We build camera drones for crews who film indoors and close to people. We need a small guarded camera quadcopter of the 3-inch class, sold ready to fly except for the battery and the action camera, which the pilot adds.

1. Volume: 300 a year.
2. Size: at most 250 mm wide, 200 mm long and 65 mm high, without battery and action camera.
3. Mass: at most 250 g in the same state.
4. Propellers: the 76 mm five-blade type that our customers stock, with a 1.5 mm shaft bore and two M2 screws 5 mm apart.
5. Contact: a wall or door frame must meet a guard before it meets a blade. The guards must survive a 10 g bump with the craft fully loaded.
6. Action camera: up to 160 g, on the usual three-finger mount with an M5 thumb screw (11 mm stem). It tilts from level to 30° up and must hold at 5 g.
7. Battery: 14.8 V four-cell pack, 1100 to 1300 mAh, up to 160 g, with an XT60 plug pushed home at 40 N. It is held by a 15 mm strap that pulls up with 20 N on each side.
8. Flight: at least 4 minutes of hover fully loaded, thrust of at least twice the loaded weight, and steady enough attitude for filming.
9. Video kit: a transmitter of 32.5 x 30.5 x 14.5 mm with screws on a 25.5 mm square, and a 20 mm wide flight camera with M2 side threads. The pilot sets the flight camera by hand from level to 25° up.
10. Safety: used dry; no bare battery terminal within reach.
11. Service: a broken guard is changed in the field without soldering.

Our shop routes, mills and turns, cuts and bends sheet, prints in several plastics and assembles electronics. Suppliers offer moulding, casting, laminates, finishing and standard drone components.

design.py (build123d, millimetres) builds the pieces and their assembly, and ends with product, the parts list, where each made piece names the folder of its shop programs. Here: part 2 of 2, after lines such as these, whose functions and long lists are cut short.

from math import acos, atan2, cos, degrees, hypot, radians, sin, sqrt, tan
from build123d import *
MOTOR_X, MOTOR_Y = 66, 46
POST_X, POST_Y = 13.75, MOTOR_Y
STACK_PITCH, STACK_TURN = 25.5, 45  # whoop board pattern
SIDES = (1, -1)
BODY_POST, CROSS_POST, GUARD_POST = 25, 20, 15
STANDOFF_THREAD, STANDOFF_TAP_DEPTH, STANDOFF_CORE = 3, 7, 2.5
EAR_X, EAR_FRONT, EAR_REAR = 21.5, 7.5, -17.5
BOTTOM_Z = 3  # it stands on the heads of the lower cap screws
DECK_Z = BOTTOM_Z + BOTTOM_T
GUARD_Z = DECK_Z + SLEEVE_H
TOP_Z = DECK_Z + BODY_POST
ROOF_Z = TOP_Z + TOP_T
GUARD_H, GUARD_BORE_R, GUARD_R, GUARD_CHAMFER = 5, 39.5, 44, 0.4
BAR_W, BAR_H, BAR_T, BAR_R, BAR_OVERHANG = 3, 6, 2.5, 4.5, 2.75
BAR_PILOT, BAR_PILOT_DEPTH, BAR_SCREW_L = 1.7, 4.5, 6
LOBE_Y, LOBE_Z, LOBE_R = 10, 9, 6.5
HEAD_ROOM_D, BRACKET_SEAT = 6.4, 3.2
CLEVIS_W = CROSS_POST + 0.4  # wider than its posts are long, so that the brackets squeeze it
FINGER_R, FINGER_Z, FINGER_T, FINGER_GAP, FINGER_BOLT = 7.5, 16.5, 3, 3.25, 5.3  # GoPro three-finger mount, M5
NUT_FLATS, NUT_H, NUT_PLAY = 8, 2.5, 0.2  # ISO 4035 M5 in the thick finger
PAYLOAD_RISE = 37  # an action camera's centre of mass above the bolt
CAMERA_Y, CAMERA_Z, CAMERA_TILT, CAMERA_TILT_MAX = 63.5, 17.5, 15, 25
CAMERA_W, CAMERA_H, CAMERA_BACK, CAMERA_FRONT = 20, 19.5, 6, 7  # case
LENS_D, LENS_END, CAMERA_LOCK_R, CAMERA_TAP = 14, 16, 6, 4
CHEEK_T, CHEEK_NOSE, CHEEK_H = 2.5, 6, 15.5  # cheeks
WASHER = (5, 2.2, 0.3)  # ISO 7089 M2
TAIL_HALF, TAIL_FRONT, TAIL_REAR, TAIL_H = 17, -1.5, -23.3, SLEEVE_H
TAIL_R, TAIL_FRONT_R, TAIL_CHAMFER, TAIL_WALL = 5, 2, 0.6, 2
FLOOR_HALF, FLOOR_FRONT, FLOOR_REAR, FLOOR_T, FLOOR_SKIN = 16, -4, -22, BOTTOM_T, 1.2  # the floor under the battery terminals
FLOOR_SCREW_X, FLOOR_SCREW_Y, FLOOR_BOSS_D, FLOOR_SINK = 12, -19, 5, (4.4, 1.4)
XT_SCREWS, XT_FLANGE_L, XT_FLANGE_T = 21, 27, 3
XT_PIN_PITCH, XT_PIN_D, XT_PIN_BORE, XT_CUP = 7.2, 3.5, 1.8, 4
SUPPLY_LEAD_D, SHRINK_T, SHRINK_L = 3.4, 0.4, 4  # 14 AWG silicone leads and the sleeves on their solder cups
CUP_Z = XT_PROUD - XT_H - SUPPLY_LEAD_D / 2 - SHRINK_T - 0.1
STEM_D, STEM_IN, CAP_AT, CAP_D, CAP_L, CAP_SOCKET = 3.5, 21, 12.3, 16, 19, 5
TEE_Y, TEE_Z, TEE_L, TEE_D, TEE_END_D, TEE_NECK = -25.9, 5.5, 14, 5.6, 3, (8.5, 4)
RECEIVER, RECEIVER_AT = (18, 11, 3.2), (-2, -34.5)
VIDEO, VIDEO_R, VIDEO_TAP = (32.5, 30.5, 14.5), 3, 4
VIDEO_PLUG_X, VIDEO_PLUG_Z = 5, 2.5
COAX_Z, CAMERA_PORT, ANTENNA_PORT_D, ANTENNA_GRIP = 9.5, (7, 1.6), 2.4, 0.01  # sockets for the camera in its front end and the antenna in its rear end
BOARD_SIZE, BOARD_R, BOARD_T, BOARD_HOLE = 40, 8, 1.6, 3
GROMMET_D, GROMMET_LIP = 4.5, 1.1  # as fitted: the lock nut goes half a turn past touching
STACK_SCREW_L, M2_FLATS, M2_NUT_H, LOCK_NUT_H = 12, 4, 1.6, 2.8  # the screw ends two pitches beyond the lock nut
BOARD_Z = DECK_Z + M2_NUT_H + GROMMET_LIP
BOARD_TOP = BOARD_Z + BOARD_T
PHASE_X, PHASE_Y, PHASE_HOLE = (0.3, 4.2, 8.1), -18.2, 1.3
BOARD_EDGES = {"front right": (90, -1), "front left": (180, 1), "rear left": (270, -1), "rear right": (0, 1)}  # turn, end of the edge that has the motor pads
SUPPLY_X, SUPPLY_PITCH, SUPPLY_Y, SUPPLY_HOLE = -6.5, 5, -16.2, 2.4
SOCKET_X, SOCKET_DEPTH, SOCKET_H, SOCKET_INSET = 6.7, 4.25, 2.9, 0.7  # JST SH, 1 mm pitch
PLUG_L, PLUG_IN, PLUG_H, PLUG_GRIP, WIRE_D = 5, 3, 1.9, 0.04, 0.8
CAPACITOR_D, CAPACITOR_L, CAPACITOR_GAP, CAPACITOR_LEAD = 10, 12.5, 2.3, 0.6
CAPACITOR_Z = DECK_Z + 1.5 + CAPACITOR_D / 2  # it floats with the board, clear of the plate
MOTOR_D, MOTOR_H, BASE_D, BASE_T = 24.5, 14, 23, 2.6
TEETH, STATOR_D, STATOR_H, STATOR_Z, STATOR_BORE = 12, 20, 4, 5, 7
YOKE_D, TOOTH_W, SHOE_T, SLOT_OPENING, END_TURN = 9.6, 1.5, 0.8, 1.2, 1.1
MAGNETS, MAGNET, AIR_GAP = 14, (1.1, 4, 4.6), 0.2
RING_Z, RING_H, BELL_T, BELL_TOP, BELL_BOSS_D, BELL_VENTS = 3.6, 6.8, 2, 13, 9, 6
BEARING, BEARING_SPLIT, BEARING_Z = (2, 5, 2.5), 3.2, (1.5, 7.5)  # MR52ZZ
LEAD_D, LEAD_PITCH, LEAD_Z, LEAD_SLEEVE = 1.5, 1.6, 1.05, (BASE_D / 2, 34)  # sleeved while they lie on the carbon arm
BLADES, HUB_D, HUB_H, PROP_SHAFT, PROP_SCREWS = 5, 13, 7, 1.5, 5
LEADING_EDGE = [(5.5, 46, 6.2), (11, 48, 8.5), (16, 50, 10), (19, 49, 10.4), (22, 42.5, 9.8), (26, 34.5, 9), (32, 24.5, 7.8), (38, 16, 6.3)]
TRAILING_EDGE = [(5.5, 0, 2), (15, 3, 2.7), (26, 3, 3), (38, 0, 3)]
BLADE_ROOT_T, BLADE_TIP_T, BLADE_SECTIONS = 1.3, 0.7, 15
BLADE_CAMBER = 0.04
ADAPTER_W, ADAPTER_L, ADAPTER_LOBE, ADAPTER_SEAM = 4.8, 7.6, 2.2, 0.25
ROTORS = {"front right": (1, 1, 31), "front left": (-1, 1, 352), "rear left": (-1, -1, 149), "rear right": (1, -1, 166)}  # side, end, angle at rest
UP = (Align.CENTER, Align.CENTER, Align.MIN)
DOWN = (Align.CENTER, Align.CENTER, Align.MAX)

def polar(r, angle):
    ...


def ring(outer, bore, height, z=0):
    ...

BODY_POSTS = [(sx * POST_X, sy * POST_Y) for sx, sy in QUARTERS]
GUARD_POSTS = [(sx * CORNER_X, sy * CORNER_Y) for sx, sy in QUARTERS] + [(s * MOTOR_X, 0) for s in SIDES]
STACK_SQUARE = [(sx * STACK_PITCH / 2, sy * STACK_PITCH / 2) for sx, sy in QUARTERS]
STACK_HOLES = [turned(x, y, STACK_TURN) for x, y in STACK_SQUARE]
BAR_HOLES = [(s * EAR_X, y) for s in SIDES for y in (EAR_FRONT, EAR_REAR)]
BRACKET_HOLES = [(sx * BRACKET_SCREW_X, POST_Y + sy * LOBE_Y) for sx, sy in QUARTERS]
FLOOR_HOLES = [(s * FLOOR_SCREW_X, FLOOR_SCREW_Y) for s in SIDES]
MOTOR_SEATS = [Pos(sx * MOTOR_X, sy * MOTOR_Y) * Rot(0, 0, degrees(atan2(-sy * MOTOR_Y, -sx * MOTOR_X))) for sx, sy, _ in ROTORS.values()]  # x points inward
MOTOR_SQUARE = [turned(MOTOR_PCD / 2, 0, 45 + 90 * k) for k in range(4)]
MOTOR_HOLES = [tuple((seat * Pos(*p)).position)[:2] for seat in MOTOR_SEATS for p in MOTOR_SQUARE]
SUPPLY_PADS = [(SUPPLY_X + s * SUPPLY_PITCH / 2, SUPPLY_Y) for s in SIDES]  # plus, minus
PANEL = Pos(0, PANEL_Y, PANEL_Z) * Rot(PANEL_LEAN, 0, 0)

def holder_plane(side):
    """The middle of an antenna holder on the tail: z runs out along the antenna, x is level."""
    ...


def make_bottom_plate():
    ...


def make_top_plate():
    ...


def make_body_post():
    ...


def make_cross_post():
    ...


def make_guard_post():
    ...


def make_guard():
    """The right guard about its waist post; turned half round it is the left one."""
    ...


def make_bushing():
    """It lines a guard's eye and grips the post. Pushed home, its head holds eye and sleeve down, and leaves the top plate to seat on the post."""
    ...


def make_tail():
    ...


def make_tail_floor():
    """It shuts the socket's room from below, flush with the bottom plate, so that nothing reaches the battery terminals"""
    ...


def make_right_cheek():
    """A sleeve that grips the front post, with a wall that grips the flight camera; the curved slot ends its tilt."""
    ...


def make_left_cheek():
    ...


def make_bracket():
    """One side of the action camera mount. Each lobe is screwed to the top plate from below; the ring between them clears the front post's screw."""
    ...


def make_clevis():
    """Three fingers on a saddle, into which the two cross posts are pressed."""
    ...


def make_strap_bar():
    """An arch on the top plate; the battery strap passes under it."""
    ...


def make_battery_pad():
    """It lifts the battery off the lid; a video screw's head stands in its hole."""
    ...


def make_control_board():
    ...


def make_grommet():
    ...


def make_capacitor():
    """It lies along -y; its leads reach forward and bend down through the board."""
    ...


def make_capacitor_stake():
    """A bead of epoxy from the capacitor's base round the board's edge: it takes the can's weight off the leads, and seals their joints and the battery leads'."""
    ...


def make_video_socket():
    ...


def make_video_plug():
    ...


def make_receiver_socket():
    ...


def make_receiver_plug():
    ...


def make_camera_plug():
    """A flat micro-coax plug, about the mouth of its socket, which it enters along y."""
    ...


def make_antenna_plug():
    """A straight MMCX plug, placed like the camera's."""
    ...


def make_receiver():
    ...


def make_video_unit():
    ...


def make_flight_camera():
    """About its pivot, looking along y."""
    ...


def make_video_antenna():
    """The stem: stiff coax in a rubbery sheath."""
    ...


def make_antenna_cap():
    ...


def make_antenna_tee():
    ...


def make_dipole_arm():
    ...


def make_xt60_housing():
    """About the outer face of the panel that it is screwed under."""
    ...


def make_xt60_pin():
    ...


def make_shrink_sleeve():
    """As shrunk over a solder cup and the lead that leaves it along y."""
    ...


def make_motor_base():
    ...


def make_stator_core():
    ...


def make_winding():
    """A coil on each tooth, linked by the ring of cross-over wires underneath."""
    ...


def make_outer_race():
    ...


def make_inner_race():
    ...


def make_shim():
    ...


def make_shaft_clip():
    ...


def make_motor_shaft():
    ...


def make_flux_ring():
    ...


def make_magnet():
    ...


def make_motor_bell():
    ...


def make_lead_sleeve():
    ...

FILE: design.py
def propeller(hand):
    """hand 1 turns anticlockwise from above, -1 clockwise."""
    leading, trailing = (Edge.make_spline([polar(r, hand * angle) + Vector(0, 0, z) for r, angle, z in edge]) for edge in (LEADING_EDGE, TRAILING_EDGE))
    with BuildPart() as blade:
        for k in range(BLADE_SECTIONS):
            along = k / (BLADE_SECTIONS - 1)
            chord = leading @ along - trailing @ along
            with BuildSketch(Plane(trailing @ along, x_dir=chord, z_dir=chord.cross(Vector(0, 0, 1)))):
                with BuildLine():
                    for bulge in (BLADE_ROOT_T + along * (BLADE_TIP_T - BLADE_ROOT_T), 0):
                        SagittaArc((0, 0), (chord.length, 0), BLADE_CAMBER * chord.length + bulge)
                make_face()
        loft()
    with BuildPart() as part:
        Cylinder(HUB_D / 2, HUB_H, align=UP)
        chamfer(part.edges().filter_by(GeomType.CIRCLE), 0.2)
        with PolarLocations(0, BLADES):
            add(blade.part)
        with BuildSketch(Plane.XY.offset(HUB_H)):  # the seam round the lobed shaft adapter
            for inset, mode in ((0, Mode.ADD), (2 * ADAPTER_SEAM, Mode.SUBTRACT)):
                Rectangle(ADAPTER_W - inset, ADAPTER_W - inset, rotation=45, mode=mode)
                SlotOverall(ADAPTER_L - inset, ADAPTER_LOBE - inset, rotation=90, mode=mode)
        extrude(amount=-ADAPTER_SEAM, mode=Mode.SUBTRACT)
        Hole(PROP_SHAFT / 2)
        with GridLocations(PROP_SCREWS, 0, 2, 1):
            Hole(1.05)
        with Locations((1.3 - HUB_D / 2, 0, HUB_H)):  # gate mark
            Hole(0.8, 0.5)
    return part.part


def make_ccw_propeller():
    return propeller(1)


def make_cw_propeller():
    return propeller(-1)


# ---- Screws and nuts: the origin is on the face that bears, the shank points down
def cap_screw(d, length):
    head, key = {2: (3.8, 1.5), 3: (5.5, 2.5)}[d]
    with BuildPart() as part:
        Cylinder(head / 2, d, align=UP)
        chamfer(part.edges().sort_by(Axis.Z)[-1], d / 10)
        Cylinder(d / 2, length, align=DOWN)
        with BuildSketch(Plane.XY.offset(d)):
            RegularPolygon(key / 2, 6, major_radius=False)
        extrude(amount=-0.55 * d, mode=Mode.SUBTRACT)
    return part.part


def domed_screw(d, length, head, height, key=None):
    """A button head with a hexagon socket, or without key a pan head with a cross recess."""
    rim, crown = height * (0.15 if key else 0.45), head * (0.22 if key else 0.3)
    with BuildPart() as part:
        with BuildSketch(Plane.XZ):
            with BuildLine():
                Polyline((crown, height), (0, height), (0, -length), (d / 2, -length), (d / 2, 0), (head / 2, 0), (head / 2, rim))
                RadiusArc((crown, height), (head / 2, rim), head * 0.55)
            make_face()
        revolve()
        with BuildSketch(Plane.XY.offset(height)):
            if key:
                RegularPolygon(key / 2, 6, major_radius=False)
            else:
                for angle in (0, 90):
                    Rectangle(0.55 * head, 0.14 * head, rotation=angle)
        extrude(amount=-0.65 * height, mode=Mode.SUBTRACT)
    return part.part


def make_guard_screw():
    with BuildPart() as part:
        Cylinder(1.5, 8, align=DOWN)
        Cone(1.5, 3, 1.5, align=DOWN)
        with BuildSketch():
            RegularPolygon(1, 6, major_radius=False)
        extrude(amount=-1.2, mode=Mode.SUBTRACT)
    return part.part


def nut(d, flats, height, collar=0):
    with BuildPart() as part:
        with BuildSketch():
            RegularPolygon(flats / 2, 6, major_radius=False)
        extrude(amount=height)
        if collar:
            Cylinder(flats / 2 - 0.1, height + collar, align=UP)
        Hole(d / 2)
    return part.part


if __name__ == "__main__":
    FLIP = Rot(180, 0, 0)
    HALF_TURNS = (Rot(0, 0, 0), Rot(0, 0, 180))
    seats = [Pos(0, 0, DECK_Z) * seat for seat in MOTOR_SEATS]
    rotors = [Pos(sx * MOTOR_X, sy * MOTOR_Y, DECK_Z) * Rot(0, 0, angle) for sx, sy, angle in ROTORS.values()]
    board = Pos(0, 0, BOARD_Z) * Rot(0, 0, STACK_TURN)
    video = Pos(0, 0, TOP_Z - VIDEO[2]) * Rot(0, 0, STACK_TURN)
    tail = Pos(0, -POST_Y, DECK_Z)
    mount = Pos(0, POST_Y, ROOF_Z)
    camera = Pos(0, CAMERA_Y, CAMERA_Z) * Rot(CAMERA_TILT, 0, 0)
    cheek_seats = [camera * Pos(s * (CAMERA_W / 2 + CHEEK_T), 0, z) * Rot(0, s * 90, 0) for s in SIDES for z in (0, -CAMERA_LOCK_R)]
    antenna = tail * holder_plane(-1).location
    tee = tail * Pos(0, TEE_Y, TEE_Z)
    socket = lambda edge: board * Rot(0, 0, BOARD_EDGES[edge][0]) * Pos(SOCKET_X, SOCKET_INSET - BOARD_SIZE / 2, BOARD_T)
    capacitor = board * Pos(SUPPLY_X, -BOARD_SIZE / 2 - CAPACITOR_GAP, CAPACITOR_Z - BOARD_Z)
    video_port = video * Pos(VIDEO_PLUG_X, VIDEO[1] / 2, VIDEO_PLUG_Z) * Rot(0, 0, 180)
    camera_port, antenna_port = (video * Pos(s * VIDEO[0] / 2, 0, COAX_Z) * Rot(0, 0, s * 90) for s in SIDES)

    body_post, cross_post, guard_post = make_body_post(), make_cross_post(), make_guard_post()
    guard, bushing, bracket, strap_bar, battery_pad = make_guard(), make_bushing(), make_bracket(), make_strap_bar(), make_battery_pad()
    base, core, winding, sleeve, outer_race = make_motor_base(), make_stator_core(), make_winding(), make_lead_sleeve(), make_outer_race()
    bell, flux_ring, magnet, shaft = make_motor_bell(), make_flux_ring(), make_magnet(), make_motor_shaft()
    inner_race, shim, clip = make_inner_race(), make_shim(), make_shaft_clip()
    ccw, cw = make_ccw_propeller(), make_cw_propeller()
    grommet, video_plug, xt60_pin, dipole_arm = make_grommet(), make_video_plug(), make_xt60_pin(), make_dipole_arm()
    post_screw, motor_screw, prop_screw, stack_screw = cap_screw(3, 8), cap_screw(2, 5), cap_screw(2, 10), cap_screw(2, STACK_SCREW_L)
    button_screw, socket_screw, guard_screw = domed_screw(3, 8, 5.7, 1.65, 2), domed_screw(2.5, 5, 4.7, 1.4, 1.5), make_guard_screw()
    camera_screw, washer, shrink_sleeve = cap_screw(2, 6), ring(*WASHER), make_shrink_sleeve()
    video_screw, bar_screw = domed_screw(1.6, 4, 3.2, 1.3), domed_screw(2, BAR_SCREW_L, 4, 1.6)
    plain_nut, locknut = nut(2, M2_FLATS, M2_NUT_H), nut(2, M2_FLATS, M2_NUT_H, LOCK_NUT_H - M2_NUT_H)

    assembly = Compound(children=[
        Pos(0, 0, BOTTOM_Z) * make_bottom_plate(),  # Bottom plate-1
        Pos(0, 0, TOP_Z) * make_top_plate(),  # Top plate-1
        *[Pos(x, y, DECK_Z) * body_post for x, y in BODY_POSTS],  # Body post
        *[Pos(x, y, DECK_Z) * guard_post for x, y in GUARD_POSTS],  # Guard post
        *[Pos(x, y, BOTTOM_Z) * FLIP * post_screw for x, y in BODY_POSTS + GUARD_POSTS],  # Post screw
        *[turn * Pos(MOTOR_X, 0, GUARD_Z) * guard for turn in HALF_TURNS],  # Guard
        *[Pos(x, y, GUARD_Z + GUARD_H) * guard_screw for x, y in GUARD_POSTS],  # Guard screw
        *[Pos(x, y, GUARD_Z) * Rot(0, 0, 90 if y > 0 else -90) * bushing for x, y in BODY_POSTS],  # Bushing
        *[Pos(x, y, ROOF_Z) * button_screw for x, y in BODY_POSTS],  # Button screw
        *[Pos(s * EAR_X, (EAR_FRONT + EAR_REAR) / 2, ROOF_Z) * strap_bar for s in SIDES],  # Strap bar
        *[Pos(x, y, TOP_Z) * FLIP * bar_screw for x, y in BAR_HOLES],  # Bar screw
        *[Pos(0, s * STACK_PITCH / sqrt(2), ROOF_Z) * battery_pad for s in SIDES],  # Battery pad
        *[mount * turn * Pos(POST_X, 0) * bracket for turn in HALF_TURNS],  # Mount bracket
        *[Pos(x, y, TOP_Z) * FLIP * bar_screw for x, y in BRACKET_HOLES],  # Bracket screw
        *[mount * Pos(-CROSS_POST / 2, s * LOBE_Y, LOBE_Z) * Rot(0, 90, 0) * cross_post for s in SIDES],  # Cross post
        *[mount * turn * Pos(CLEVIS_W / 2 + BRACKET_SEAT, s * LOBE_Y, LOBE_Z) * Rot(0, 90, 0) * button_screw for turn in HALF_TURNS for s in SIDES],  # Button screw
        mount * make_clevis(),  # Clevis-1
        mount * Pos(CLEVIS_W / 2 - NUT_H, 0, FINGER_Z) * Rot(0, 90, 0) * nut(5, NUT_FLATS, NUT_H),  # Clevis nut-1
        Pos(POST_X, POST_Y, DECK_Z) * make_right_cheek(),  # Right cheek-1
        Pos(-POST_X, POST_Y, DECK_Z) * make_left_cheek(),  # Left cheek-1
        camera * make_flight_camera(),  # Flight camera-1
        *[seat * washer for seat in cheek_seats],  # Camera washer
        *[seat * Pos(0, 0, WASHER[2]) * camera_screw for seat in cheek_seats],  # Camera screw
        tail * make_tail(),  # Tail-1
        tail * make_tail_floor(),  # Tail floor-1
        *[tail * Pos(x, y, FLOOR_SINK[1] - FLOOR_T) * FLIP * bar_screw for x, y in FLOOR_HOLES],  # Floor screw
        tail * PANEL * make_xt60_housing(),  # Battery socket-1
        *[tail * PANEL * Pos(s * XT_PIN_PITCH / 2, 0) * xt60_pin for s in SIDES],  # Battery pin
        *[tail * PANEL * Pos(s * XT_PIN_PITCH / 2, 0) * shrink_sleeve for s in SIDES],  # Shrink sleeve
        *[tail * PANEL * Pos(s * XT_SCREWS / 2, 0) * socket_screw for s in SIDES],  # Socket screw
        antenna * make_video_antenna(),  # Video antenna-1
        antenna * Pos(0, 0, CAP_AT) * make_antenna_cap(),  # Antenna cap-1
        tee * make_antenna_tee(),  # Receiver antenna-1
        *[tee * turn * dipole_arm for turn in HALF_TURNS],  # Dipole arm
        Pos(*RECEIVER_AT, DECK_Z) * make_receiver(),  # Receiver-1
        video * make_video_unit(),  # Video unit-1
        *[Pos(x, y, ROOF_Z) * video_screw for x, y in STACK_HOLES],  # Video screw
        camera_port * make_camera_plug(),  # Camera plug-1
        antenna_port * make_antenna_plug(),  # Antenna plug-1
        board * make_control_board(),  # Control board-1
        *[Pos(x, y, DECK_Z + M2_NUT_H) * grommet for x, y in STACK_HOLES],  # Grommet
        *[Pos(x, y, BOTTOM_Z) * FLIP * stack_screw for x, y in STACK_HOLES],  # Stack screw
        *[Pos(x, y, DECK_Z) * plain_nut for x, y in STACK_HOLES],  # Plate nut
        *[Pos(x, y, BOARD_TOP + GROMMET_LIP) * locknut for x, y in STACK_HOLES],  # Stack nut
        capacitor * make_capacitor(),  # Capacitor-1
        capacitor * make_capacitor_stake(),  # Capacitor stake-1
        socket("front right") * make_video_socket(),  # Video socket-1
        *[place * video_plug for place in (socket("front right"), video_port)],  # Video plug
        socket("rear left") * make_receiver_socket(),  # Receiver socket-1
        socket("rear left") * make_receiver_plug(),  # Receiver plug-1
        *[seat * base for seat in seats],  # Motor base
        *[seat * core for seat in seats],  # Motor stator
        *[seat * winding for seat in seats],  # Motor winding
        *[seat * sleeve for seat in seats],  # Lead sleeve
        *[seat * Pos(0, 0, z) * outer_race for seat in seats for z in BEARING_Z],  # Bearing outer ring
        *[rotor * Pos(0, 0, z) * inner_race for rotor in rotors for z in BEARING_Z],  # Bearing inner ring
        *[rotor * bell for rotor in rotors],  # Motor bell
        *[rotor * flux_ring for rotor in rotors],  # Flux ring
        *[rotor * Rot(0, 0, 360 * k / MAGNETS) * magnet for rotor in rotors for k in range(MAGNETS)],  # Rotor magnet
        *[rotor * shaft for rotor in rotors],  # Motor shaft
        *[rotor * shim for rotor in rotors],  # Shaft shim
        *[rotor * clip for rotor in rotors],  # Shaft clip
        *[Pos(x, y, BOTTOM_Z) * FLIP * motor_screw for x, y in MOTOR_HOLES],  # Motor screw
        *[rotor * Pos(0, 0, MOTOR_H) * ccw for rotor in rotors[0::2]],  # CCW propeller
        *[rotor * Pos(0, 0, MOTOR_H) * cw for rotor in rotors[1::2]],  # CW propeller
        *[rotor * Pos(s * PROP_SCREWS / 2, 0, MOTOR_H + HUB_H) * prop_screw for rotor in rotors for s in SIDES],  # Propeller screw
    ])

    def copies(name, count, first=1):
        return [f"{name}-{k}" for k in range(first, first + count)]

    def share(name, count, k):
        """The copies of a piece that belong to motor k, counted from 0."""
        return copies(name, count, count * k + 1)

    def tapped(d, pitch, start, end):
        return {"male": False, "d": d, "pitch": pitch, "from": list(start), "to": list(end)}

    def standoff_threads(length):
        return [tapped(STANDOFF_THREAD, 0.5, (0, 0, 0), (0, 0, STANDOFF_TAP_DEPTH)), tapped(STANDOFF_THREAD, 0.5, (0, 0, length), (0, 0, length - STANDOFF_TAP_DEPTH))]

    def via(place, at, way, body="frame"):
        """A point of a cable and its direction, both given in the coordinates of place."""
        start = (place * Pos(*at)).position
        return [body, list(start), list(((place * Pos(*at) * Pos(*way)).position - start).normalized())]

    def motor_leads(k, name):
        """From the winding through the sleeve, along the arm and up onto the three pads."""
        edge = board * Rot(0, 0, BOARD_EDGES[name][0])
        pads = sorted(BOARD_EDGES[name][1] * x for x in PHASE_X)
        return [{"d": LEAD_D, "finish": "black rubber", "through": [
            via(seats[k], (6, y, STATOR_Z - END_TURN - 0.3), (1, 0, -1.2)), via(seats[k], (LEAD_SLEEVE[0], y, LEAD_Z), (1, 0, 0)), via(seats[k], (LEAD_SLEEVE[1] + 1, y, LEAD_Z), (1, 0, 0)),
            via(edge, (x, PHASE_Y - 2.5, BOARD_T + LEAD_D / 2 + 0.1), (0, 1, 0)), via(edge, (x, PHASE_Y, BOARD_T + LEAD_D / 2), (0, 1, 0))]}
            for x, y in zip(pads, (LEAD_PITCH, 0, -LEAD_PITCH))]

    def battery_lead(side, pad, colour, way):
        cup = via(tail * PANEL, (side * XT_PIN_PITCH / 2, XT_PIN_D / 2, CUP_Z), (0, 1, 0))
        return {"d": SUPPLY_LEAD_D, "finish": colour, "through": [cup, *way, via(board, (*pad, BOARD_T), (0, 0.1, -1))]}

    def harness(colours, *through):
        """Wires side by side at the 1 mm pitch of their plugs."""
        shifted = lambda at, way, k: list(Vector(at) + Vector(0, 0, 1).cross(Vector(way)).normalized() * (k - (len(colours) - 1) / 2))
        return [{"d": WIRE_D, "finish": f"{colour} plastic", "through": [[body, shifted(at, way, k), way] for body, at, way in through]} for k, colour in enumerate(colours)]

    here = Pos()
    plug_end, coax_end = (0, PLUG_IN - PLUG_L, SOCKET_H / 2), (0, PLUG_IN - PLUG_L, 0)
    stators = [[f"{name}-{k + 1}" for name in ("Motor base", "Motor stator", "Motor winding", "Lead sleeve")] + share("Bearing outer ring", 2, k) for k in range(4)]
    bells = [[f"{name}-{k + 1}" for name in ("Motor bell", "Flux ring", "Motor shaft", "Shaft shim", "Shaft clip")] + share("Bearing inner ring", 2, k) + share("Rotor magnet", MAGNETS, k) for k in range(4)]
    propellers = ["CCW propeller-1", "CW propeller-1", "CCW propeller-2", "CW propeller-2"]
    ABOVE, BELOW, RIGHT, LEFT = [0, 0, 1], [0, 0, -1], [1, 0, 0], [-1, 0, 0]
    put = lambda what, way, travel: {"put": what, "from": list(way), "travel": travel}
    panel_out = via(PANEL, (0, 0, 0), ABOVE)[2]
    mouth = lambda place: via(place, (0, 0, 0), (0, -1, 0))[2]

    MOTOR = "brushless outrunner motor 2004 3000 KV, 14.8 V, 15 A"
    XT60 = "XT60E1-M panel socket 60 A"
    ELCO = "low-ESR electrolytic capacitor 680 uF 25 V, 10 x 12.5"
    TEE = "2.4 GHz T dipole antenna with coax"
    CAPPED = "5.8 GHz capped antenna with coax"
    CARBON, RED, BLACK = "#4a4846 plastic", "#ee1c08 plastic", "#1b1b1c plastic"
    PLATE = "carbon fibre laminate"
    TOUGH = "PETG"
    PLIANT = "PA12"
    SHELL = "PLA"
    POST = {"material": "aluminium 6061-T6", "finish": "black anodised aluminium"}
    motor_part = lambda material, finish, grams, **more: {"bought": MOTOR, "material": material, "finish": finish, "grams": grams, **more}
    screw = lambda name, finish="blackened steel": {"bought": name, "finish": finish}
    locked = lambda name, finish="blackened steel": screw(f"{name} with nylon patch, DIN 267-28", finish)  # it locks dry, by friction: an adhesive would crack the prints and propellers that these screws pass
    forming = {**screw("thread-forming pan head screw for plastics 2 x 6"), "material": "steel", "threads": [{"male": True, "d": 2, "pitch": -0.8, "from": [0, 0, 0], "to": [0, 0, -BAR_SCREW_L]}]}

    product = {
        "name": "Whoopski 3-inch cinewhoop quadcopter",
        "yearly": 300,
        "pieces": {
            "Bottom plate": {"folder": "bottom_plate", "material": PLATE, "finish": CARBON},
            "Top plate": {"folder": "top_plate", "material": PLATE, "finish": CARBON},
            "Body post": {"folder": "body_post", **POST, "threads": standoff_threads(BODY_POST)},
            "Cross post": {"folder": "cross_post", **POST, "finish": "aluminium", "threads": standoff_threads(CROSS_POST)},
            "Guard post": {"folder": "guard_post", **POST, "threads": standoff_threads(GUARD_POST)},
            "Guard": {"folder": "guard", "material": SHELL, "finish": RED},
            "Tail": {"folder": "tail", "material": SHELL, "finish": RED},
            "Tail floor": {"folder": "tail_floor", "material": SHELL, "finish": RED},
            "Bushing": {"folder": "bushing", "material": TOUGH, "finish": BLACK},
            "Strap bar": {"folder": "strap_bar", "material": TOUGH, "finish": BLACK},
            "Mount bracket": {"folder": "mount_bracket", "material": TOUGH, "finish": BLACK},
            "Clevis": {"folder": "clevis", "material": PLIANT, "finish": "#2b2a29 plastic"},
            "Right cheek": {"folder": "right_cheek", "material": TOUGH, "finish": BLACK},
            "Left cheek": {"folder": "left_cheek", "material": TOUGH, "finish": BLACK},
            "Control board": {"folder": "control_board", "material": "FR4", "finish": "black plastic"},
            "Motor base": motor_part("aluminium", "black anodised aluminium", 2.2, threads=[tapped(2, 0.4, (x, y, 0), (x, y, BASE_T)) for x, y in MOTOR_SQUARE]),
            "Motor stator": motor_part("steel", "dark grey paint", 4.1),
            "Motor winding": motor_part("copper", "copper", 2.6),
            "Lead sleeve": motor_part("PVC", BLACK, 0.2),
            "Bearing outer ring": motor_part("steel", "steel", 0.14),
            "Bearing inner ring": motor_part("steel", "steel", 0.06),
            "Motor bell": motor_part("aluminium", "#2a1214 paint", 1.7, threads=[tapped(2, 0.4, (s * PROP_SCREWS / 2, 0, MOTOR_H), (s * PROP_SCREWS / 2, 0, RING_Z + RING_H)) for s in SIDES]),
            "Flux ring": motor_part("steel", "blackened steel", 3.7),
            "Rotor magnet": motor_part("steel", "nickel", 0.15),
            "Motor shaft": motor_part("steel", "steel", 0.4),
            "Shaft shim": motor_part("brass", "brass", 0.01),
            "Shaft clip": motor_part("steel", "steel", 0.03),
            "CCW propeller": {"bought": "propeller 76 mm five-blade CCW, T-mount", "material": "PC", "finish": "#17141f plastic", "grams": 3.2},
            "CW propeller": {"bought": "propeller 76 mm five-blade CW, T-mount", "material": "PC", "finish": "#17141f plastic", "grams": 3.2},
            "Video unit": {"bought": "digital video transmitter 5.8 GHz, 7.4 to 26 V, 8 W", "material": "aluminium", "finish": "#3c3a38 paint", "grams": 28,
                           "threads": [tapped(1.6, 0.35, (x, y, VIDEO[2]), (x, y, VIDEO[2] - VIDEO_TAP)) for x, y in STACK_SQUARE]},
            "Flight camera": {"bought": "digital FPV camera 20 mm with coax lead", "material": "aluminium", "finish": "#4c4a48 paint", "grams": 8.3,
                              "threads": [tapped(2, 0.4, (s * CAMERA_W / 2, 0, z), (s * (CAMERA_W / 2 - CAMERA_TAP), 0, z)) for s in SIDES for z in (0, -CAMERA_LOCK_R)]},
            "Video antenna": {"bought": CAPPED, "material": "TPE", "finish": BLACK, "grams": 1},
            "Antenna cap": {"bought": CAPPED, "material": "PC", "finish": BLACK, "grams": 1.8},
            "Antenna plug": {"bought": "MMCX plug for 1.13 mm coax", "material": "brass", "finish": "gold", "grams": 0.2},
            "Camera plug": {"bought": "micro-coax plug, 20 ways, 0.3 mm pitch", "material": "PA6", "finish": BLACK, "grams": 0.1},
            "Receiver": {"bought": "2.4 GHz radio receiver 5 V 0.5 W in shrink sleeve, with adhesive pad", "material": "PVC", "finish": BLACK, "grams": 1.2},
            "Receiver antenna": {"bought": TEE, "material": "TPE", "finish": "#29292a plastic", "grams": 0.6},
            "Dipole arm": {"bought": TEE, "material": "PVC", "finish": "#d8d4d0 plastic", "grams": 0.1},
            "Battery socket": {"bought": XT60, "material": "PA6", "finish": BLACK, "grams": 2,
                               "threads": [tapped(2.5, 0.45, (s * XT_SCREWS / 2, 0, -TAIL_WALL), (s * XT_SCREWS / 2, 0, -TAIL_WALL - XT_FLANGE_T)) for s in SIDES]},
            "Battery pin": {"bought": XT60, "material": "brass", "finish": "gold", "grams": 0.8},
            "Shrink sleeve": {"bought": "heat-shrink sleeve 6 mm, 3:1, adhesive-lined", "material": "PVC", "finish": BLACK, "grams": 0.05},
            "Capacitor": {"bought": ELCO, "material": "aluminium", "finish": BLACK, "grams": 1.7},
            "Capacitor stake": {"bought": "two-part epoxy staking resin", "material": "resin", "finish": BLACK, "grams": 0.3},
            "Video socket": {"bought": "JST SH socket SM06B-SRSS-TB", "material": "PA6", "finish": "white plastic", "grams": 0.15},
            "Video plug": {"bought": "JST SH plug SHR-06V-S", "material": "PA6", "finish": "white plastic", "grams": 0.1},
            "Receiver socket": {"bought": "JST SH socket SM04B-SRSS-TB", "material": "PA6", "finish": "white plastic", "grams": 0.1},
            "Receiver plug": {"bought": "JST SH plug SHR-04V-S", "material": "PA6", "finish": "white plastic", "grams": 0.07},
            "Grommet": {"bought": "anti-vibration grommet M2 x 4", "material": "silicone", "finish": "black rubber", "grams": 0.05},
            "Battery pad": {"bought": "self-adhesive silicone pad 30 x 8 x 3 with 4.4 mm hole", "material": "silicone", "finish": "black rubber", "grams": 0.8},
            "Post screw": screw("ISO4762 M3x8 with thread-locking adhesive"),  # it holds harder than a patch, so that a post's upper screw always lets go first
            "Button screw": locked("ISO7380 M3x8"),  # 0.6 N m on the top plate, 0.15 N m on the brackets
            "Guard screw": {**locked("DIN7991 M3x8 countersunk socket screw"), "material": "steel", "threads": [{"male": True, "d": 3, "pitch": 0.5, "from": [0, 0, -1.5], "to": [0, 0, -8]}]},
            "Socket screw": locked("ISO7380 M2.5x5"),
            "Motor screw": locked("ISO4762 M2x5"),
            "Camera screw": locked("ISO4762 M2x6"),
            "Camera washer": screw("ISO7089 M2", "steel"),
            "Propeller screw": locked("ISO4762 M2x10"),
            "Stack screw": locked(f"ISO4762 M2x{STACK_SCREW_L}"),
            "Plate nut": screw("ISO4032 M2", "zinc steel"),
            "Stack nut": {**screw("DIN985 M2 nylon-insert nut", "zinc steel"), "material": "steel", "threads": [tapped(2, 0.4, (0, 0, 0), (0, 0, LOCK_NUT_H))]},
            "Video screw": locked("ISO7045 M1.6x4", "stainless steel"),
            "Bar screw": forming,
            "Bracket screw": forming,
            "Floor screw": forming,
            "Clevis nut": screw("ISO4035 M5", "zinc steel"),
        },
        "bodies": {"frame": ["Bottom plate-1"], **{f"{name} rotor": bells[k] + [propellers[k]] + share("Propeller screw", 2, k) for k, name in enumerate(ROTORS)},
                   "camera": ["Flight camera-1", *copies("Camera screw", 4), *copies("Camera washer", 4)]},
        "joins": [["Receiver-1", "Bottom plate-1", "glue"],  # double-sided tape
                  *[[f"Battery pad-{k}", "Top plate-1", "glue"] for k in (1, 2)],  # self-adhesive
                  ["Capacitor-1", "Control board-1", "solder"], ["Video socket-1", "Control board-1", "solder"], ["Receiver socket-1", "Control board-1", "solder"],
                  ["Capacitor stake-1", "Capacitor-1", "glue"], ["Capacitor stake-1", "Control board-1", "glue"],
                  *[[f"Cross post-{k}", "Clevis-1", "press"] for k in (1, 2)],
                  *[[grip, f"Body post-{k}", "press"] for grips in (copies("Bushing", 4), ["Right cheek-1", "Left cheek-1"]) for k, grip in enumerate(grips, 1)],
                  ["Camera plug-1", "Video unit-1", "press"], ["Antenna plug-1", "Video unit-1", "press"],
                  ["Video plug-1", "Video socket-1", "press"], ["Video plug-2", "Video unit-1", "press"], ["Receiver plug-1", "Receiver socket-1", "press"],  # keyed plugs with friction detents
                  *[[f"Shrink sleeve-{k}", f"Battery pin-{k}", "glue"] for k in (1, 2)],  # shrunk on, and held by their hot-melt lining
                  ["Receiver antenna-1", "Tail-1", "press"], ["Video antenna-1", "Tail-1", "press"],
                  ["Clevis nut-1", "Clevis-1", "glue"]],  # the pocket's floor and flats take the load; a drop of glue keeps the nut while the bolt is out
        "joints": [*[{"name": f"{name} rotor", "type": "hinge", "on": "frame", "moves": f"{name} rotor", "at": list(rotors[k].position), "axis": ABOVE} for k, name in enumerate(ROTORS)],
                   {"name": "camera tilt", "type": "hinge", "on": "frame", "moves": "camera", "at": list(camera.position), "axis": RIGHT,
                    "range": [-CAMERA_TILT, CAMERA_TILT_MAX - CAMERA_TILT], "holds_by": ["Flight camera-1", "Right cheek-1"]}],

        "stops": [{"joint": "camera tilt", "at": end - CAMERA_TILT, "between": ["Camera screw-2", "Right cheek-1"]} for end in (0, CAMERA_TILT_MAX)],
        # 3.2 mN m an amp: 8 A rated, 15 A peak, 44,400 rpm unloaded. At its peak a rotor gives about 4 N at 27,000 rpm; hovering with battery and payload takes 1.45 N and 0.016 N m.
        "drives": [{"joint": f"{name} rotor", "by": [f"Motor stator-{k + 1}", f"Motor bell-{k + 1}"], "rated": 0.025, "peak": 0.048, "speed": 266400, "brake": False} for k, name in enumerate(ROTORS)],
        # The action camera brings its own M5 thumb screw and tilts 0 to 30 degrees in the clevis; it, the battery and its strap are the pilot's to fit, and are left off
        "tools": [{"on": "Clevis-1", "at": [0, POST_Y, ROOF_Z + FINGER_Z], "payload_kg": 0.16}],
        "balances": True,
        # Rails: VBAT, 14.8 V (16.8 V full), 12 A hovering and 60 A peak, from the 4S pack that the pilot straps on and plugs into the XT60 socket, by two 14 AWG leads and the shunt;
        #   the capacitor lies across the leads, and an 18 V surge diode behind the shunt. 10 V 0.1 A for the gate drivers from a linear regulator;
        #   5 V 1 A from the step-down converter or from USB, each through its own diode; 3.3 V 0.2 A from a linear regulator. A TVS array guards the USB socket.
        #   VBAT and ground each run on four layers of the board. The peak is a burst of seconds in moving air: it would empty the pack in 78 s.
        #   Unchecked, full throttle would draw 24 A a motor from a full pack. The controller scales each output by the pack voltage that it measures,
        #   so that no motor gets over 12.3 V (73% when full): that is 15 A at 27,000 rpm. The shunt reads the total, to 130 A.
        # Motors: each has a controller, a gate driver and six transistors on the board, and three 24 AWG leads for 15 A peak. The idle phase tells the rotor's angle; there are no encoders or brakes.
        # Gyro, voltage divider and current shunt are on the board. Receiver: 5 V and a serial pair by the four-wire lead, coax to the T antenna.
        # Video unit: VBAT and a serial pair by the six-wire lead, coax to the flight camera and to the capped antenna. All three are plugged, and looped so that the lid lifts 35 mm.
        # The battery leads are soldered on the bench, before the capacitor's epoxy is poured over their joints, and arch high enough to let the tail over its posts. The motor leads are soldered from above, with the lid off.
        # Stop: the radio's arming switch or loss of signal shuts the four bridges off; pulling the XT60 plug isolates the pack, it has no fuse.
        "cables": [
            *[lead for k, name in enumerate(ROTORS) for lead in motor_leads(k, name)],
            battery_lead(1, SUPPLY_PADS[0], "#e0200c plastic", [via(here, (2.5, -47, 13), (-0.35, 1, 0.95)), via(here, (1.5, -33.5, 24), (0.35, 1, 0.5)), via(here, (7, -19.5, 22), (0.3, 1, -0.85))]),
            battery_lead(-1, SUPPLY_PADS[1], "black rubber", [via(here, (-5.5, -46, 14), (-0.6, 1, 0.9)), via(here, (-4.5, -32.5, 23), (0.8, 1, 0.4)), via(here, (1.5, -24.5, 22), (0.7, 1, -0.65))]),
            *harness(["red", "black", "white", "grey", "brown", "yellow"], via(socket("front right"), plug_end, (0, -1, 0)), via(here, (12, 33, 11.5), (-0.5, 0.85, 0)),
                     via(here, (-6, 37, 12), (-1, -0.3, 0.15)), via(here, (-17, 27, 17.5), (-0.1, -1, 0.4)), via(video_port, plug_end, (0, 1, 0))),
            *harness(["black", "red", "white", "yellow"], via(socket("rear left"), plug_end, (0, -1, 0)), via(here, (-17, -28.5, 9.5), (0, -1, -0.25)),
                     via(Pos(*RECEIVER_AT, DECK_Z), (-RECEIVER[0] / 2, -1, RECEIVER[2] / 2), RIGHT)),
            {"d": 1.1, "finish": "grey rubber", "through": [via(here, (0, RECEIVER_AT[1] - RECEIVER[1] / 2, DECK_Z + 1.6), (0, -1, 0)), via(here, (0, -58, DECK_Z + 1.6), (0, -1, 0)),
                                                           via(tee, (0, TAIL_REAR + TAIL_WALL - TEE_Y, 0), (0, -1, 0.2))]},
            {"d": 1.2, "finish": "black rubber", "through": [via(antenna, (0, 0, -STEM_IN), BELOW), via(here, (14, -35, 21), (0.15, 0.35, 1)), via(here, (7, -31, 27.5), (-1, 0, 0.15)),
                                                            via(here, (-8, -36, 27.5), (-1, -0.2, 0)), via(here, (-17, -26, 26.5), (-0.15, 1, 0)), via(antenna_port, coax_end, (0, 1, 0))]},
            {"d": 2.5, "finish": "black rubber", "through": [via(camera, (0, -CAMERA_BACK, 0), (0, -1, 0), "camera"), via(here, (7.5, 43.5, 17), (1, -0.95, -0.2)), via(here, (11.5, 33, 14), (-0.1, -1, -0.2)),
                                                            via(here, (-4.5, 21.5, 16), (-1, 0.1, 0.35)), via(here, (-14.5, 33, 24.5), (0.05, 1, 0.65)), via(here, (2, 44.5, 28.5), (1, -0.05, -0.2)),
                                                            via(here, (14, 34, 25.5), (0.35, -1, -0.5)), via(camera_port, coax_end, (0, 1, 0))]},
        ],
        "order": [
            {"put": ["Bottom plate-1"]},
            *[step for k, post in enumerate(copies("Body post", 4) + copies("Guard post", 6), 1) for step in (put([post], ABOVE, 10), put([f"Post screw-{k}"], BELOW, 12))],
            *[step for k in range(4) for step in (put(stators[k] + bells[k], ABOVE, 30), put(share("Motor screw", 4, k), BELOW, 10))],
            put(["Receiver-1"], ABOVE, 30),
            *[step for k in range(1, 5) for step in (put([f"Stack screw-{k}"], BELOW, 15), put([f"Plate nut-{k}"], ABOVE, 12))],
            {"group": "controller", "steps": [
                {"put": ["Control board-1"]},
                put(["Video socket-1", "Receiver socket-1"], ABOVE, 12),
                put(["Capacitor-1"], ABOVE, 12),
                {"put": ["Capacitor stake-1"], "in_place": "poured"},
                put(copies("Grommet", 4), BELOW, 10)]},
            put(["@controller"], ABOVE, 30),
            put(copies("Stack nut", 4), ABOVE, 10),
            put(["Video plug-1"], mouth(socket("front right")), 6),
            put(["Receiver plug-1"], mouth(socket("rear left")), 6),
            {"group": "socket", "steps": [
                {"put": ["Battery socket-1", *copies("Battery pin", 2)]},
                put(copies("Shrink sleeve", 2), [-v for v in panel_out], 8)]},
            {"group": "tail", "steps": [
                {"put": ["Tail-1"]},
                {"put": ["@socket"], "path": [[-4 * v for v in panel_out], [0, 0, -14]]},
                put(copies("Socket screw", 2), panel_out, 12),
                put(["Receiver antenna-1", *copies("Dipole arm", 2)], [0, -1, 0], 8),
                put(["Tail floor-1"], BELOW, 8),
                put(copies("Floor screw", 2), BELOW, 10)]},
            put(["@tail"], ABOVE, 30),
            {"group": "nose", "steps": [
                {"put": ["Flight camera-1"]},
                *[step for cheek, way, first in (("Right cheek-1", RIGHT, 1), ("Left cheek-1", LEFT, 3))
                  for step in (put([cheek], way, 8), put(copies("Camera washer", 2, first), way, 8), put(copies("Camera screw", 2, first), way, 8))]]},
            put(["@nose"], ABOVE, 30),
            put(copies("Guard", 2), ABOVE, 20),
            put(copies("Bushing", 4), ABOVE, 15),
            put(copies("Guard screw", 6), ABOVE, 12),
            put(["Video antenna-1", "Antenna cap-1"], via(antenna, (0, 0, 0), ABOVE)[2], 35),
            {"group": "action mount", "steps": [
                {"put": ["Clevis-1"]},
                put(["Clevis nut-1", *copies("Cross post", 2)], RIGHT, 24),
                put(["Mount bracket-1"], RIGHT, 10),
                put(copies("Button screw", 2, 5), RIGHT, 12),
                put(["Mount bracket-2"], LEFT, 10),
                put(copies("Button screw", 2, 7), LEFT, 12)]},
            {"group": "lid", "steps": [
                {"put": ["Top plate-1"]},
                put(["@action mount"], ABOVE, 10),
                put(copies("Bracket screw", 4), BELOW, 10),
                put(copies("Strap bar", 2), ABOVE, 8),
                put(copies("Bar screw", 4), BELOW, 10),
                put(["Video unit-1"], BELOW, 10),
                put(copies("Video screw", 4), ABOVE, 8),
                put(copies("Battery pad", 2), ABOVE, 8),
                put(["Video plug-2"], mouth(video_port), 6),
                put(["Camera plug-1"], mouth(camera_port), 6),
                put(["Antenna plug-1"], mouth(antenna_port), 6)]},
            put(["@lid"], ABOVE, 25),
            put(copies("Button screw", 4), ABOVE, 25),
            put(propellers, ABOVE, 15),
            put(copies("Propeller screw", 8), ABOVE, 14),
        ],
        "show": [{"move": {"camera tilt": -CAMERA_TILT}, "seconds": 0.6}, {"move": {"camera tilt": CAMERA_TILT_MAX - CAMERA_TILT}, "seconds": 0.8},
                 *[{"move": {f"{name} rotor": ccw_turn if sx * sy > 0 else -cw_turn for name, (sx, sy, _) in ROTORS.items()}, "seconds": 1.6, "steady": True}
                   for ccw_turn, cw_turn in ((360, 360), (1440, 1440), (2880, 2160))]],
        "spec": {"grams": 250, "size": [225, 180, None], "volts": 14.8,
                 # Full thrust, the battery plug pushed home, the action camera at 5 g, the battery's strap, and a bump of 10 g on a guard
                 "loads": [*[{"on": f"Motor base-{k + 1}", "newtons": 4.2, "way": ABOVE, "at": list(seat.position)} for k, seat in enumerate(seats)],
                           {"on": "Battery socket-1", "newtons": 40, "way": [-v for v in panel_out], "at": list((tail * PANEL).position)},
                           {"on": "Clevis-1", "newtons": 8, "way": [0, 1, 0], "at": [0, POST_Y, ROOF_Z + FINGER_Z + PAYLOAD_RISE]},
                           {"on": "Guard-1", "newtons": 55, "way": [0, -1, 0], "at": [MOTOR_X, MOTOR_Y + GUARD_R, GUARD_Z + GUARD_H / 2]},
                           *[{"on": bar, "newtons": 20, "way": ABOVE, "at": [s * EAR_X, (EAR_FRONT + EAR_REAR) / 2, ROOF_Z + BAR_H]} for bar, s in zip(copies("Strap bar", 2), SIDES)]]},
    }
